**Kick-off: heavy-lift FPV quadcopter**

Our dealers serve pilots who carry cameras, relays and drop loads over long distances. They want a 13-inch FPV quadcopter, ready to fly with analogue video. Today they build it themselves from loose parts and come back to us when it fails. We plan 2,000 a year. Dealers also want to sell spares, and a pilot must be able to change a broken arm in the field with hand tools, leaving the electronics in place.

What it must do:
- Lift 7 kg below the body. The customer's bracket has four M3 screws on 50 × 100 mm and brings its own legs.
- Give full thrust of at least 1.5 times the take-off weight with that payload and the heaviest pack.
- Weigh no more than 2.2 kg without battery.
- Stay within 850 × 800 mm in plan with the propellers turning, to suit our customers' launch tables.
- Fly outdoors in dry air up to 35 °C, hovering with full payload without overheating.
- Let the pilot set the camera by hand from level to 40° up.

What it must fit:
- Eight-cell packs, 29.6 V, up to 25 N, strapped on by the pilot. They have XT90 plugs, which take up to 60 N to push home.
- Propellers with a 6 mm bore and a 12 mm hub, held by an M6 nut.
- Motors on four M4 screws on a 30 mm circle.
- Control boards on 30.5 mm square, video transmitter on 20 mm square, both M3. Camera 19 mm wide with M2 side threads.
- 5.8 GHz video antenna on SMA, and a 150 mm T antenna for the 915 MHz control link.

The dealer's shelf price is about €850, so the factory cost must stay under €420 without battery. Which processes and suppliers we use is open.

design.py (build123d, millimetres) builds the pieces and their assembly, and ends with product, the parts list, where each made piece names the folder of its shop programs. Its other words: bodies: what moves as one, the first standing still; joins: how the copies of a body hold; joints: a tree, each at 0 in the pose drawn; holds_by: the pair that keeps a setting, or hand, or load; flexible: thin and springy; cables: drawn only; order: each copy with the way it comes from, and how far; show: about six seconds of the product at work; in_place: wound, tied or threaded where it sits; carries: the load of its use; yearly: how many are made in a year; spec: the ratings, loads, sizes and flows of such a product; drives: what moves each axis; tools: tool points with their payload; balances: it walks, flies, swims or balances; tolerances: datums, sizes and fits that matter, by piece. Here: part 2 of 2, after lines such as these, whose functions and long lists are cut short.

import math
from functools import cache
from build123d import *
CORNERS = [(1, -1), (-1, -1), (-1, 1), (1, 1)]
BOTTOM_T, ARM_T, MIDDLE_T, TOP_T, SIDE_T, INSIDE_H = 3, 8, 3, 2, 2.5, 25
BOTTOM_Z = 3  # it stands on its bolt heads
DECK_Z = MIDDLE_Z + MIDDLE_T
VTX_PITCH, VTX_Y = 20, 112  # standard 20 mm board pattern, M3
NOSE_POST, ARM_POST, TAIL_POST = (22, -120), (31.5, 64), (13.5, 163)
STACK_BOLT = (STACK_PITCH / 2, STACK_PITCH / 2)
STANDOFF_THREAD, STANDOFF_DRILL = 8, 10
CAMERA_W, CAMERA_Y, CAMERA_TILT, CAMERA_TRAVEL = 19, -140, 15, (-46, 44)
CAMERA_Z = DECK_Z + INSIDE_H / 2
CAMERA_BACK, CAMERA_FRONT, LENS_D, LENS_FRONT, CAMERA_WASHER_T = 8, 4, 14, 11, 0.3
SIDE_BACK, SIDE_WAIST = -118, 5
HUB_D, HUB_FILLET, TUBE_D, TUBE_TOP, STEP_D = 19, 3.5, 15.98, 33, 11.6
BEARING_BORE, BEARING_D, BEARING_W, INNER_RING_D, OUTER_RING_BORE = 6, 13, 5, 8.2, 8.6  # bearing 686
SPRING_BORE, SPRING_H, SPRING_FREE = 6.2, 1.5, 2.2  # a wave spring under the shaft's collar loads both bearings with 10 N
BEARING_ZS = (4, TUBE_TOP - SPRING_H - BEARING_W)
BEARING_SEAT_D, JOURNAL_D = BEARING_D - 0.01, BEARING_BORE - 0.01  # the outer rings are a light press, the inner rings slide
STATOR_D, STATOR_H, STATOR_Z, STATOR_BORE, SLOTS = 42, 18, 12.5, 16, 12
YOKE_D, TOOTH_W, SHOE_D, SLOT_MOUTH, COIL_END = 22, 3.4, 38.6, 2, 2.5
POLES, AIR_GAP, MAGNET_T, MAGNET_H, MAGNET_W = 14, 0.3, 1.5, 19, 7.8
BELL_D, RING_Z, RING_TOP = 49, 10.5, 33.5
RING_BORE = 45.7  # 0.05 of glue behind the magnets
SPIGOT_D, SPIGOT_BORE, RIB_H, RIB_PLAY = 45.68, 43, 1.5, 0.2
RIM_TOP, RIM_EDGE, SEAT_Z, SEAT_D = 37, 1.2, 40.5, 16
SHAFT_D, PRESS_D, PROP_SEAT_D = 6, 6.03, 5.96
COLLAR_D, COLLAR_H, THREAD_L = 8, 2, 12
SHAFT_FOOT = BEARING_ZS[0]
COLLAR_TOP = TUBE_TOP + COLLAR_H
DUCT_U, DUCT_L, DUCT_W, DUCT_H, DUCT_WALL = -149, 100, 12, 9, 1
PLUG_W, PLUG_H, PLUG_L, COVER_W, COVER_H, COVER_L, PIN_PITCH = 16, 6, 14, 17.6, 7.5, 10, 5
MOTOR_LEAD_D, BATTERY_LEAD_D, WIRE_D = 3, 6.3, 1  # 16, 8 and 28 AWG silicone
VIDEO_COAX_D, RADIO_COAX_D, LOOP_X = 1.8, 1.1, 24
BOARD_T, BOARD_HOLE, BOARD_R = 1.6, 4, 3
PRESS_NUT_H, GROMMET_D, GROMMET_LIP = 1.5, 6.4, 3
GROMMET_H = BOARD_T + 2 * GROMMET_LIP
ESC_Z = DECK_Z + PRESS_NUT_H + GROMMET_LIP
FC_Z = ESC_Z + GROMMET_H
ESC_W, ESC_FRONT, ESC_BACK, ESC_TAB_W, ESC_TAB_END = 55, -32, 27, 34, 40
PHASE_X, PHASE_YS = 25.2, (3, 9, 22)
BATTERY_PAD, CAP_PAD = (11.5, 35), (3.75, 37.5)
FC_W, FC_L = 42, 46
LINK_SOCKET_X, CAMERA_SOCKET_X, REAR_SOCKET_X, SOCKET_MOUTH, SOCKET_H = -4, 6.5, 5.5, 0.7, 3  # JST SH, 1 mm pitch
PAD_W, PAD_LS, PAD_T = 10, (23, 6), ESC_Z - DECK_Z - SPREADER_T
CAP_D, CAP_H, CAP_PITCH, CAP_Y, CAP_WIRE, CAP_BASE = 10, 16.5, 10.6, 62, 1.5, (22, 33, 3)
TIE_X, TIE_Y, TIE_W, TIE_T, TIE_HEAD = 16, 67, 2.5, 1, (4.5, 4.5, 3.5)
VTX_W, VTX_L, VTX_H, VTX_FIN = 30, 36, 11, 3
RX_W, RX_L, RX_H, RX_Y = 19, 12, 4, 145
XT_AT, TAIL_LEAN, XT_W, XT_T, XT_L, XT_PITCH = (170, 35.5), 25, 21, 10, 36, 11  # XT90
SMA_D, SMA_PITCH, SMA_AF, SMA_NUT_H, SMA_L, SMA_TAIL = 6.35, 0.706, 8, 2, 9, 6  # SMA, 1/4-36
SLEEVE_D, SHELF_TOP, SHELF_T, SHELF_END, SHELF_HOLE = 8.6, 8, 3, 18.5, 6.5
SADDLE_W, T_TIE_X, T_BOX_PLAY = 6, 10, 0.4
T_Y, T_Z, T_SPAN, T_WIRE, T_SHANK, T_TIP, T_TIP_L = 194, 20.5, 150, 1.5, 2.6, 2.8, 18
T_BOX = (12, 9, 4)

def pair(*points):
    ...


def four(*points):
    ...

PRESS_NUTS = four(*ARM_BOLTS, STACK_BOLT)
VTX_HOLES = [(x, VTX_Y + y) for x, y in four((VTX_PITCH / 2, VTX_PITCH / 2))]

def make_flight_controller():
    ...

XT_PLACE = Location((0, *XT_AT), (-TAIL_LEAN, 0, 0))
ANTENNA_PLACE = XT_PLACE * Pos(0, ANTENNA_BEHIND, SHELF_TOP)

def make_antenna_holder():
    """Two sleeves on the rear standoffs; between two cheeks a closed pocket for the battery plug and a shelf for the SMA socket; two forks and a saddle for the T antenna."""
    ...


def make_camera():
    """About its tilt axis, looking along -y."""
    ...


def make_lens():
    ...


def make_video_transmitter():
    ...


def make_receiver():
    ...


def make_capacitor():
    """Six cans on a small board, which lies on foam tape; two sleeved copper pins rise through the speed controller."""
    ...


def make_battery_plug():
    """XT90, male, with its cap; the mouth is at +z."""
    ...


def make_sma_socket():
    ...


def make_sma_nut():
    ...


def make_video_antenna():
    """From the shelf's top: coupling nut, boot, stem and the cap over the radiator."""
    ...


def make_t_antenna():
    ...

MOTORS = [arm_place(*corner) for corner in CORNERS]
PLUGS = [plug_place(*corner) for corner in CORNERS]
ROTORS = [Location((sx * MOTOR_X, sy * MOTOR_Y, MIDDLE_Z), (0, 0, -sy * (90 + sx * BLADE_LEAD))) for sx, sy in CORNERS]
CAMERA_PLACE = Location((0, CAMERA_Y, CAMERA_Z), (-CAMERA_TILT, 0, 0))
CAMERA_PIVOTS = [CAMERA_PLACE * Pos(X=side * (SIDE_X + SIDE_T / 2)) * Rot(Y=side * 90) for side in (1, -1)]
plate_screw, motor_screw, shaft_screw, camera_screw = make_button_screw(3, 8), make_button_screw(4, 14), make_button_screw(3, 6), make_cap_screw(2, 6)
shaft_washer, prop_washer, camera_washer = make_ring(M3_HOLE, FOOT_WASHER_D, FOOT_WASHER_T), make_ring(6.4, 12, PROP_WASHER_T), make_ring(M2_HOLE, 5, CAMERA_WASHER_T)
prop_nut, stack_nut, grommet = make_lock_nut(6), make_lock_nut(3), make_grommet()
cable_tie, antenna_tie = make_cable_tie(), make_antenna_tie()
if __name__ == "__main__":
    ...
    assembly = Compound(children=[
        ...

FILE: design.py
        Pos(Z=FC_Z) * make_flight_controller(),  # Flight controller-1
        *[Pos(x, y, z - GROMMET_LIP) * grommet for z in (ESC_Z, FC_Z) for x, y in four(STACK_BOLT)],  # Grommet
        *[Pos(x, y, FC_Z - GROMMET_LIP + GROMMET_H) * stack_nut for x, y in four(STACK_BOLT)],  # Stack nut
        Pos(0, CAP_Y, DECK_Z) * make_capacitor(),  # Capacitor-1
        *[Pos(x, y) * cable_tie for x, y in pair((TIE_X, TIE_Y))],  # Cable tie
        Pos(0, VTX_Y, DECK_Z) * make_video_transmitter(),  # Video transmitter-1
        Pos(0, RX_Y, DECK_Z) * make_receiver(),  # Receiver-1
        CAMERA_PLACE * make_camera(),  # Camera-1
        CAMERA_PLACE * make_lens(),  # Camera lens-1
        *[at * camera_washer for at in CAMERA_PIVOTS],  # Camera washer
        *[at * Pos(Z=CAMERA_WASHER_T) * camera_screw for at in CAMERA_PIVOTS],  # Camera screw
        make_antenna_holder(),  # Antenna holder-1
        ANTENNA_PLACE * Pos(Z=-SHELF_T) * make_sma_socket(),  # SMA socket-1
        ANTENNA_PLACE * make_sma_nut(),  # SMA nut-1
        ANTENNA_PLACE * make_video_antenna(),  # Video antenna-1
        Pos(0, T_Y, T_Z) * make_t_antenna(),  # T antenna-1
        *[Pos(x, y) * Rot(Z=90) * antenna_tie for x, y in pair((T_TIE_X, T_Y))],  # Antenna tie
        XT_PLACE * make_battery_plug(),  # Battery plug-1
    ])


# ---------------------------------------------------------------- product

def copies(name, count, first=1):
    return [f"{name}-{k}" for k in range(first, first + count)]


def spot(place, x=0, y=0, z=0):
    return [round(v, 2) for v in (place * Pos(x, y, z)).position]


def way(place, x=0, y=0, z=0):
    return [round(v, 3) for v in ((place * Pos(x, y, z)).position - place.position).normalized()]


def cable(d, colour, *points):
    """points: place and direction, and the body if it isn't the frame."""
    return {"d": d, "finish": f"{colour} plastic", "through": [[body[0] if body else "frame", list(at), list(heading)] for at, heading, *body in points]}


def motor_leads(k):
    """Winding, duct and socket; then plug and pad."""
    (sx, sy), arm, plug = CORNERS[k], MOTORS[k], PLUGS[k]
    inward, leads = way(arm, -1), []
    lie = DUCT_WALL + MOTOR_LEAD_D / 2
    for n in (-1, 0, 1):
        v, pin = sx * sy * n * (MOTOR_LEAD_D + 0.1), sx * sy * n * PIN_PITCH
        leads.append(cable(MOTOR_LEAD_D, "black", (spot(arm, -13, v, STATOR_Z - COIL_END - 2), way(arm, -1, 0, -0.7)), (spot(arm, -30, v, lie), inward), (spot(arm, DUCT_U + DUCT_L, v, lie), inward),
                           (spot(arm, DUCT_U + 2, v, lie), inward), (spot(plug, PLUG_L / 2 + COVER_L - 2, pin), way(plug, -1)), (spot(plug, PLUG_L / 2 + 3, pin), way(plug, -1))))
        pad_y, top = PHASE_YS[n + 1], ESC_Z + BOARD_T + MOTOR_LEAD_D / 2
        leads.append(cable(MOTOR_LEAD_D, "black", (spot(plug, -PLUG_L / 2 - 3, pin), way(plug, -1)), (spot(plug, -PLUG_L / 2 - COVER_L - 1, pin), way(plug, -1)),
                           ((sx * (33.5 - 3.6 * n), sy * (34 + n), top + 1), (-sx * 0.3, -sy, 0)), ((sx * PHASE_X, sy * pad_y, top), (-sx * (0.4 - 0.2 * n), -sy, -0.1))))
    return leads


def battery_lead(side, colour):
    """From its land past the capacitors, down through its cable tie and over the transmitter, then up into the plug in a bend of three diameters."""
    (x, y), r, bend, lean, back = BATTERY_PAD, BATTERY_LEAD_D / 2, 3 * BATTERY_LEAD_D, math.radians(TAIL_LEAN), (0, 1, 0)
    rise, low = round(XT_AT[0] - bend * math.cos(lean), 1), round(XT_AT[1] - bend * (1 - math.sin(lean)), 1)
    land, over, out = round(ESC_Z + BOARD_T + r, 2), DECK_Z + VTX_H + r, (side * 0.4, 1, 0)
    return cable(BATTERY_LEAD_D, colour, ((side * x, y, land), out), ((side * (x + 2), ESC_TAB_END, land), out), ((side * TIE_X, TIE_Y, DECK_Z + r), back),
                 ((side * (TIE_X - 2), VTX_Y - VTX_L / 2, over), (-side * 0.2, 1, 0)), ((side * (XT_PITCH / 2 + 1), VTX_Y + VTX_L / 2, over), (-side * 0.1, 1, 0)), ((side * XT_PITCH / 2, rise, low), back),
                 (spot(XT_PLACE, side * XT_PITCH / 2), way(XT_PLACE, z=1)), (spot(XT_PLACE, side * XT_PITCH / 2, 0, 5), way(XT_PLACE, z=1)))


def loom(colours, points):
    """Thin wires side by side. A point is a place, a direction and the way in which they are spread."""
    middle = (len(colours) - 1) / 2
    return [cable(WIRE_D, colour, *[([round(a + (k - middle) * WIRE_D * s, 2) for a, s in zip(at, spread)], heading, *body) for at, heading, spread, *body in points]) for k, colour in enumerate(colours)]


def signal_leads():
    """The eight-way link of the stack, the camera's lead, the two that loop along the tail, and both antenna leads."""
    across, upright, ahead, back = (1, 0, 0), (0, 0, 1), (0, -1, 0), (0, 1, 0)
    low, high = [z + BOARD_T + SOCKET_H / 2 for z in (ESC_Z, FC_Z)]
    mouth, bend, lie = FC_L / 2 - SOCKET_MOUTH, (high - low) / 2, DECK_Z + RX_H / 2
    x, y = LINK_SOCKET_X, ESC_FRONT + SOCKET_MOUTH
    link = loom(["red", "black", *["white"] * 6], [((x, y, low), ahead, across), ((x, y - bend, low + bend), upright, across), ((x, y, high), back, across), ((x, -mouth, high), back, across)])
    camera = loom(["red", "black", "yellow"], [((CAMERA_SOCKET_X, -mouth, high), ahead, across), ((CAMERA_SOCKET_X - 3, -48, high), ahead, across), ((0, -95, high - 4), (0, -1, -0.3), across),
                                               ((0, SIDE_BACK + 2, lie + 1), ahead, across), (spot(CAMERA_PLACE, 0, CAMERA_BACK, -3), way(CAMERA_PLACE, y=-1), across, "camera")])

    def to_tail(side, level):
        flat = (-1, 0, 0)
        return [((side * REAR_SOCKET_X, mouth, high), back, flat), ((side * (TIE_X - 2), ESC_TAB_END + 2, high + 2), (side * 0.4, 1, 0), flat),
                ((side * (LOOP_X - 2.5), 80, DECK_Z + 11), (side * 0.05, 1, -0.3), (-0.7, 0, 0.7)), ((side * (LOOP_X - 2), VTX_Y, level), back, upright)]

    vtx_end, rx_end, level = VTX_Y + VTX_L / 2, RX_Y + RX_L / 2, lie + WIRE_D / 2
    video = loom(["red", "black", "yellow", "black", "white"],
                 [*to_tail(-1, level), ((-LOOP_X, vtx_end + 4, level), back, upright), ((6 - LOOP_X, vtx_end + 10, level), across, upright), ((12 - LOOP_X, vtx_end, level), ahead, upright)])
    radio = loom(["red", "black", "white", "yellow"], [*to_tail(1, lie), ((LOOP_X, rx_end - 2, lie), back, upright), ((LOOP_X - 5, rx_end + 3, lie), (-1, 0, 0), upright), ((RX_W / 2, RX_Y + 2, lie), (-1, -0.3, 0), upright)])
    return [*link, *camera, *video, *radio,
            cable(VIDEO_COAX_D, "black", ((0, vtx_end, DECK_Z + 6), back), ((0, TAIL_POST[1] + 4, DECK_Z + 5), back), (spot(ANTENNA_PLACE, z=-SHELF_T - SMA_TAIL), way(ANTENNA_PLACE, z=1))),
            cable(RADIO_COAX_D, "black", ((0, rx_end, lie), back), ((0, T_Y - T_BOX[1] / 2, T_Z), back))]


AXES = ["rotor front left", "rotor front right", "rotor rear right", "rotor rear left"]
PROPELLERS = ["Propeller CW-1", "Propeller CCW-1", "Propeller CW-2", "Propeller CCW-2"]
UP, DOWN = [0, 0, 1], [0, 0, -1]
ARMS = ["Mirrored arm-1", "Arm-1", "Mirrored arm-2", "Arm-2"]
THERMAL_PADS = copies("Long thermal pad", 2) + copies("Short thermal pad", 4)
BLACK_ANODISED = "black anodised"
THERMAL_PAD = "thermal gap pad, silicone putty, 6 W/m K, insulating, self-adhesive on one side, 2 mm"
CABLE_TIE = {"bought": "cable tie 2.5 x 100, black, 80 N", "material": "PA6", "finish": "black plastic", "grams": 0.3, "flexible": True}
STATOR = "wound stator 4218 of an outrunner motor, 12 slots, 380 rpm/V, 70 A peak, class H, bore 16 H7"
CONNECTOR = "three-pole motor connector with 3.5 mm bullets and covers, 35 A, 75 A peak"
CAMERA = "FPV micro camera 19 mm, analogue, 5 V 0.6 W"


def rotor_copies(k):
    own = [f"{name}-{k + 1}" for name in ("Motor shaft", "Wave spring", "Rotor bell", "Rotor flux ring", "Shaft washer", "Shaft screw, thread lock", "Propeller washer", "Propeller nut")]
    return own + [PROPELLERS[k], *copies("Bearing inner ring", 2, 2 * k + 1), *copies("Magnet", POLES, POLES * k + 1)]


def motor_joins(k):
    n = k + 1
    return [[f"Stator core-{n}", f"Motor base-{n}", "glue"], [f"Rotor bell-{n}", f"Motor shaft-{n}", "press"], [f"Rotor flux ring-{n}", f"Rotor bell-{n}", "glue"],
            *[[ring, f"Motor base-{n}", "press"] for ring in copies("Bearing outer ring", 2, 2 * k + 1)],
            *[[magnet, f"Rotor flux ring-{n}", "glue"] for magnet in copies("Magnet", POLES, POLES * k + 1)],
            [f"Lead duct-{n}", ARMS[k], "glue"], [f"Duct lid-{n}", f"Lead duct-{n}", "snap"], [f"Duct lid-{n}", f"Lead duct-{n}", "clamp"]]


def put(names, source=None, travel=0):
    return {"put": [names] if isinstance(names, str) else names, **({"from": source, "travel": travel} if source else {})}


def motor_steps(k):
    """Once its magnets have cured, each rotor is balanced in two planes to G2.5, with epoxy putty inside the bell's spigot and inside the ring below the magnets. It then slides into its bearings by hand."""
    n = k + 1
    return [{"group": f"rotor {n}", "steps": [put(f"Motor shaft-{n}"), put(f"Rotor bell-{n}", UP, 40), put(f"Rotor flux ring-{n}", DOWN, 35), put(copies("Magnet", POLES, POLES * k + 1), DOWN, 30)]},
            {"group": f"motor {n}", "steps": [put(f"Motor base-{n}"), put([f"Bearing outer ring-{2 * n - 1}", f"Bearing inner ring-{2 * n - 1}"], DOWN, 15), put([f"Bearing outer ring-{2 * n}", f"Bearing inner ring-{2 * n}"], UP, 15),
                                              put([f"Stator core-{n}", f"Stator winding-{n}"], UP, 30), put(f"Wave spring-{n}", UP, 10), put(f"@rotor {n}", UP, 40), put(f"Shaft washer-{n}", DOWN, 10), put(f"Shaft screw, thread lock-{n}", DOWN, 15)]},
            put(f"@motor {n}", UP, 30), put(copies("Motor screw, thread lock", 4, 4 * k + 1), DOWN, 20)]


def board_steps(name, first):
    return [{"group": name, "steps": [put(f"{name}-1"), put(copies("Grommet", 4, first), UP, 10)]}, put(f"@{name}", UP, 30)]


def thread(male, d, pitch, start, end):
    return {"male": male, "d": d, "pitch": pitch, "from": list(start), "to": list(end)}


product = {
    "name": "13-inch FPV quadcopter drone",
    "yearly": 2000,
    "balances": True,
    "pieces": {
        "Middle plate": {"folder": "middle_plate", "material": "aluminium 6061-T6", "finish": BLACK_ANODISED},
        "Bottom plate": {"folder": "bottom_plate", "material": "aluminium 6061-T6", "finish": BLACK_ANODISED},
        "Top plate": {"folder": "top_plate", "material": "phenolic laminate", "finish": "#55565a plastic"},
        "Arm": {"folder": "arm", "material": "aluminium 7075-T6", "finish": BLACK_ANODISED},
        "Mirrored arm": {"folder": "mirrored_arm", "material": "aluminium 7075-T6", "finish": BLACK_ANODISED},
        "Side plate": {"folder": "side_plate", "material": "phenolic laminate", "finish": "#2b2c2e plastic"},
        "Heat spreader": {"folder": "heat_spreader", "material": "aluminium 6061-T6", "finish": BLACK_ANODISED},
        "Standoff": {"folder": "standoff", "material": "aluminium 6061-T6", "finish": BLACK_ANODISED,
                     "threads": [thread(False, 3, 0.5, (0, 0, 0), (0, 0, STANDOFF_THREAD)), thread(False, 3, 0.5, (0, 0, INSIDE_H), (0, 0, INSIDE_H - STANDOFF_THREAD))]},
        "Motor base": {"folder": "motor_base", "material": "aluminium 6061-T6", "finish": BLACK_ANODISED},
        "Rotor bell": {"folder": "rotor_bell", "material": "aluminium 7075-T6", "finish": BLACK_ANODISED},
        "Rotor flux ring": {"folder": "flux_ring", "material": "mild steel S235", "finish": "#262626 paint"},
        "Motor shaft": {"folder": "motor_shaft", "material": "stainless steel 420", "finish": "stainless steel"},
        "Propeller CW": {"folder": "propeller_cw", "material": "PA6-GF30", "finish": "#38393b plastic"},
        "Propeller CCW": {"folder": "propeller_ccw", "material": "PA6-GF30", "finish": "#38393b plastic"},
        "Lead duct": {"folder": "lead_duct", "material": "PVC", "finish": "black plastic"},
        "Duct lid": {"folder": "duct_lid", "material": "PVC", "finish": "#333436 plastic", "flexible": True},
        "Antenna holder": {"folder": "antenna_holder", "material": "TPU", "finish": "black plastic"},
        "Speed controller": {"folder": "speed_controller", "material": "FR4", "finish": "black plastic"},
        "Flight controller": {"folder": "flight_controller", "material": "FR4", "finish": "black plastic"},
        "Press nut": {"bought": "CLINCH M3"},
        "Arm bolt, thread lock": {"bought": "ISO4762 M3x16", "finish": "blackened steel"},
        "Standoff bolt, thread lock": {"bought": "ISO4762 M3x20", "finish": "blackened steel"},
        "Stack screw": {"bought": "ISO7380 M3x35", "finish": "blackened steel"},
        "Plate screw, thread lock": {"bought": "ISO7380 M3x8", "finish": "blackened steel"},
        "Motor screw, thread lock": {"bought": "ISO7380 M4x14", "finish": "blackened steel"},
        "Shaft screw, thread lock": {"bought": "ISO7380 M3x6"},
        "Camera screw": {"bought": "ISO4762 M2x6", "finish": "zinc steel"},
        "Camera washer": {"bought": "NYLON M2"},
        "Stack nut": {"bought": "ISO10511 M3"},
        "Propeller nut": {"bought": "ISO7040 M6", "finish": "blackened steel"},
        "Propeller washer": {"bought": "ISO7089 M6"},
        "Shaft washer": {"bought": "hardened flat washer 3.2 x 8 x 1", "material": "stainless steel 420", "finish": "stainless steel", "grams": 0.3},
        "Wave spring": {"bought": f"crest-to-crest wave spring {SPRING_BORE} x {INNER_RING_D}, free height {SPRING_FREE}, 15 N/mm", "material": "stainless spring steel 301", "finish": "stainless steel", "grams": 0.1, "flexible": True},
        "Bearing outer ring": {"bought": "BEARING 686"},
        "Bearing inner ring": {"bought": "BEARING 686"},
        "Stator core": {"bought": STATOR, "material": "electrical steel M270-35A", "finish": "#26302a paint", "grams": 93},
        "Stator winding": {"bought": STATOR, "material": "copper", "finish": "#6b2a18 paint", "grams": 52},
        "Magnet": {"bought": "neodymium arc magnet N45SH, 19 x 7.8 x 1.5", "material": "neodymium", "finish": "nickel", "grams": 1.7},
        "Motor plug": {"bought": CONNECTOR, "material": "PA6", "finish": "#4a4b4d plastic", "grams": 2.5},
        "Motor socket": {"bought": CONNECTOR, "material": "PA6", "finish": "#4a4b4d plastic", "grams": 2.5},
        "Plug cover": {"bought": CONNECTOR, "material": "PA6", "finish": "#8d9094 plastic", "grams": 0.6},
        "Grommet": {"bought": "silicone damping grommet M3 for a 4 mm hole", "material": "silicone", "finish": "black rubber", "grams": 0.2},
        "Long thermal pad": {"bought": f"{THERMAL_PAD}, {PAD_W} x {PAD_LS[0]}", "material": "silicone", "finish": "dark grey rubber", "grams": 1.3},
        "Short thermal pad": {"bought": f"{THERMAL_PAD}, {PAD_W} x {PAD_LS[1]}", "material": "silicone", "finish": "dark grey rubber", "grams": 0.4},
        "Capacitor": {"bought": "capacitor pack of six hybrid polymer cans 180 uF 63 V, 5 A ripple each, with sleeved pins and foam tape", "material": "aluminium", "finish": "black plastic", "grams": 15},
        "Cable tie": CABLE_TIE,
        "Antenna tie": CABLE_TIE,
        "Video transmitter": {"bought": "video transmitter 5.8 GHz in a finned case, 7 to 28 V, 2.5 W radiated", "material": "aluminium", "finish": BLACK_ANODISED, "grams": 22,
                              "threads": [thread(False, 3, 0.5, (x, y - VTX_Y, 0), (x, y - VTX_Y, 6)) for x, y in VTX_HOLES]},
        "Receiver": {"bought": "radio receiver 915 MHz, 5 V 0.5 W, sleeved, with foam tape", "material": "FR4", "finish": "black plastic", "grams": 1.5},
        "Camera": {"bought": CAMERA, "material": "ABS", "finish": "black plastic", "grams": 7,
                   "threads": [thread(False, 2, 0.4, (side * CAMERA_W / 2, 0, 0), (side * (CAMERA_W / 2 - 4.5), 0, 0)) for side in (1, -1)]},
        "Camera lens": {"bought": CAMERA, "material": "glass", "finish": "#1c1626 plastic", "grams": 0.3},
        "SMA socket": {"bought": "SMA bulkhead socket on a coaxial tail", "material": "brass", "finish": "brass", "grams": 3.5,
                       "threads": [thread(True, SMA_D, SMA_PITCH, (0, 0, SMA_L + SHELF_T), (0, 0, 1))]},
        "SMA nut": {"bought": "SMA panel nut 1/4-36", "material": "brass", "finish": "brass", "grams": 0.4, "threads": [thread(False, SMA_D, SMA_PITCH, (0, 0, 0), (0, 0, SMA_NUT_H))]},
        "Video antenna": {"bought": "video antenna 5.8 GHz, 160 mm, SMA", "material": "PVC", "finish": "black plastic", "grams": 11,
                          "threads": [thread(False, SMA_D, SMA_PITCH, (0, 0, SMA_L - 5), (0, 0, SMA_L))]},
        "T antenna": {"bought": "T antenna 915 MHz, 150 mm", "material": "PVC", "finish": "black plastic", "grams": 3},
        "Battery plug": {"bought": "XT90 plug, male, 90 A", "material": "PA6", "finish": "#f7e03c plastic", "grams": 8},
    },
    "bodies": {"frame": ["Middle plate-1"], **{axis: rotor_copies(k) for k, axis in enumerate(AXES)}, "camera": ["Camera-1", "Camera lens-1", *copies("Camera screw", 2), *copies("Camera washer", 2)]},
    # The bearings have a radial clearance of 8 to 13 um (MC4), of which the seat takes 7 at most; their outer rings go in with retaining compound, and the journal has 2 to 15 um of play
    "joins": [*[[nut, "Middle plate-1", "press"] for nut in copies("Press nut", len(PRESS_NUTS))], *[[nut, "Bottom plate-1", "press"] for nut in copies("Press nut", 4, len(PRESS_NUTS) + 1)],
              *[join for k in range(4) for join in motor_joins(k)],
              ["Heat spreader-1", "Middle plate-1", "glue"], *[[pad, "Heat spreader-1", "glue"] for pad in THERMAL_PADS],
              ["Capacitor-1", "Speed controller-1", "solder"], ["Capacitor-1", "Middle plate-1", "glue"], *[[tie, "Middle plate-1", "tie"] for tie in copies("Cable tie", 2)], ["Receiver-1", "Middle plate-1", "glue"],
              ["Battery plug-1", "Antenna holder-1", "clamp"], ["Battery plug-1", "Antenna holder-1", "snap"], ["T antenna-1", "Antenna holder-1", "snap"],
              *[[tie, held, "tie"] for tie in copies("Antenna tie", 2) for held in ("T antenna-1", "Antenna holder-1")]],
    "joints": [*[{"name": axis, "type": "hinge", "on": "frame", "moves": axis, "at": spot(ROTORS[k], z=TUBE_TOP), "axis": [0, 0, CORNERS[k][0] * CORNERS[k][1]]} for k, axis in enumerate(AXES)],
               # Pilots set the camera from 0 to 40 degrees up; the range is all the way to the plates
               {"name": "camera tilt", "type": "hinge", "on": "frame", "moves": "camera", "at": [0, CAMERA_Y, CAMERA_Z], "axis": [-1, 0, 0], "range": [end - CAMERA_TILT for end in CAMERA_TRAVEL],
                "holds_by": ["Camera screw-1", "Side plate-1"]}],
    # 380 rpm/V gives 0.025 N m an ampere: 32 A lasting in the winding, 52 A at peak; 9,600 rpm under load on eight cells
    "drives": [{"joint": axis, "by": [f"Stator core-{k + 1}", f"Rotor flux ring-{k + 1}"], "rated": 0.8, "peak": 1.3, "speed": 9600 * 6} for k, axis in enumerate(AXES)],
    "carries": [{"on": ["Top plate-1"], "newtons": 25}],  # the heaviest pack; it comes with its pad, and with straps that go round the plate's waist
    "tolerances": {"Motor base": {"datums": [[HUB_D / 2 - 1, 0, 0]],
                                  "features": [*[{"at": [0, 0, z + BEARING_W / 2], "size": "JS6"} for z in BEARING_ZS], {"at": [TUBE_D / 2, 0, STATOR_Z + STATOR_H / 2], "size": "h7", "position": 0.02},
                                               *[{"at": [(STEP_D + BEARING_D) / 4, 0, z], "place": 0.05} for z in (BEARING_ZS[0] + BEARING_W, BEARING_ZS[1])]]},
                   "Rotor bell": {"features": [{"at": [0, 0, (COLLAR_TOP + SEAT_Z) / 2], "size": "H7"}, {"at": [SPIGOT_D / 2, 0, RING_TOP - 1], "size": "h6", "position": 0.02}]},
                   "Rotor flux ring": {"features": [{"at": [RING_BORE / 2, 0, (RING_TOP - RING_Z) / 2], "size": "H7"}]},
                   "Motor shaft": {"datums": [[JOURNAL_D / 2 - 1, 0, SHAFT_FOOT]],
                                   "features": [{"at": [JOURNAL_D / 2, 0, STATOR_Z + STATOR_H / 2], "size": "h5"}, {"at": [PRESS_D / 2, 0, RIM_TOP], "size": "js5"},
                                                {"at": [(JOURNAL_D + COLLAR_D) / 4, 0, TUBE_TOP], "place": 0.05}]}},
    "tools": [{"on": "Bottom plate-1", "at": [0, 0, BOTTOM_Z], "payload_kg": 7}],  # on the four press nuts of the bottom plate
    # Rails:  VBAT, 28 to 33.6 V: an eight-cell pack on the top plate, XT90, two 8 AWG leads to the speed controller; pulling the plug is the main switch, and there is no fuse
    #         The bridges' controllers read the shunts: they allow 175 A for ten seconds, then the plug's 90 A; the ten seconds return only while the current stays below that
    #         The flight controller calls for landing once a hover takes 87 A
    #         Ripple: 26 A rms in a hover with payload, into capacitors that bear 30 A. Surge diodes clamp at 58 V, under the 60 V of MOSFETs and converters
    #         10 V 0.3 A and 3.3 V 0.2 A: converters on the speed controller, for its gate drivers and its four controllers
    #         12 V 1 A and 5 V 1 A: converters on the flight controller, fed through the eight-way link; 4.5 V through a diode from 5 V or USB, and 3.3 V 0.3 A from that
    # Motors: one bridge each on the speed controller (100 A MOSFETs for 52 A at peak), three 16 AWG leads through plug and duct; no encoder or brake: back-EMF, and braking by the bridge
    #         In a hover with payload the board loses 25 W, and stands about 35 K over the air: pads and spreader lead the heat into the frame
    # Gyro and barometer: on the flight controller. Current: shunts on the speed controller, through the link, as are the four throttle lines
    # Camera: 5 V and video, three wires. Video transmitter: 12 V, video with a return of its own, and control, five wires, coaxial lead to the SMA socket
    # Receiver: 4.5 V and two serial lines, four wires, coaxial lead to the T antenna; disarming by radio, or loss of its signal, stops all four motors
    # The flight controller's four keyed plugs differ in their number of ways, so that none can be swapped
    "cables": [*[lead for k in range(4) for lead in motor_leads(k)], battery_lead(1, "red"), battery_lead(-1, "black"), *signal_leads()],
    "order": [put("Middle plate-1"), put(copies("Press nut", len(PRESS_NUTS)), UP, 10), *[put(arm, DOWN, 20) for arm in ARMS],
              {"group": "belly", "steps": [put("Bottom plate-1"), put(copies("Press nut", 4, len(PRESS_NUTS) + 1), UP, 10)]}, put("@belly", DOWN, 20),
              put(copies("Arm bolt, thread lock", 8), DOWN, 25), put(copies("Stack screw", 4), DOWN, 45), put(copies("Standoff", 8), UP, 30), put(copies("Standoff bolt, thread lock", 4), DOWN, 30), put(copies("Plate screw, thread lock", 4, 9), DOWN, 15),
              *[step for k in range(4) for step in motor_steps(k)], put(copies("Lead duct", 4), UP, 15),
              put("Heat spreader-1", UP, 30), put(THERMAL_PADS, UP, 30), put("Capacitor-1", UP, 30),
              *board_steps("Speed controller", 1),
              *[put([f"Motor plug-{n}", f"Motor socket-{n}", *copies("Plug cover", 2, 2 * n - 1)], UP, 30) for n in range(1, 5)], put(copies("Duct lid", 4), UP, 10),
              *board_steps("Flight controller", 5), put(copies("Stack nut", 4), UP, 10),
              put("Video transmitter-1", UP, 30), put(copies("Plate screw, thread lock", 4, 13), DOWN, 15), put("Receiver-1", UP, 30),
              {"group": "tail", "steps": [put("Antenna holder-1"), put("T antenna-1", UP, 15), {"put": copies("Antenna tie", 2), "in_place": "tied"},
                                          put("SMA socket-1", way(ANTENNA_PLACE, z=-1), 20), put("SMA nut-1", way(ANTENNA_PLACE, z=1), 25)]},
              put("@tail", UP, 35), put("Video antenna-1", way(ANTENNA_PLACE, z=1), 25), put("Battery plug-1", way(XT_PLACE, z=1), 25),
              {"put": copies("Cable tie", 2), "in_place": "tied"},  # the plug comes with its leads: they go down through the pocket's floor, are soldered to the speed controller, and tied last
              {"group": "nose", "steps": [put(["Camera-1", "Camera lens-1"]), put("Side plate-1", [1, 0, 0], 10), put("Side plate-2", [-1, 0, 0], 10),
                                          put("Camera washer-1", [1, 0, 0], 5), put("Camera washer-2", [-1, 0, 0], 5), put("Camera screw-1", [1, 0, 0], 12), put("Camera screw-2", [-1, 0, 0], 12)]},
              put("@nose", UP, 35), put("Top plate-1", UP, 40), put(copies("Plate screw, thread lock", 8), UP, 15),
              put(PROPELLERS, UP, 30), put(copies("Propeller washer", 4), UP, 15), put(copies("Propeller nut", 4), UP, 15)],
    "show": [{"move": {"camera tilt": 40 - CAMERA_TILT}, "seconds": 0.8}, {"move": {"camera tilt": 0}, "seconds": 0.6},
             {"move": {axis: 240 for axis in AXES}, "seconds": 1.2, "steady": True}, {"move": {axis: 2880 for axis in AXES}, "seconds": 3.6, "steady": True}],
    "spec": {"grams": 2120, "volts": 29.6, "watts": 2550, "use": "outdoor", "mates": [["Middle plate-1", "holes 30.5"], ["Motor base-1", "PCD 30"], ["Motor shaft-1", "M6"]],
             "loads": [*[{"on": f"Motor base-{n}", "newtons": 47, "way": UP} for n in range(1, 5)],  # full thrust
                       {"on": "Battery plug-1", "newtons": 60, "way": way(XT_PLACE, z=-1)}]},  # plugging the pack in
}
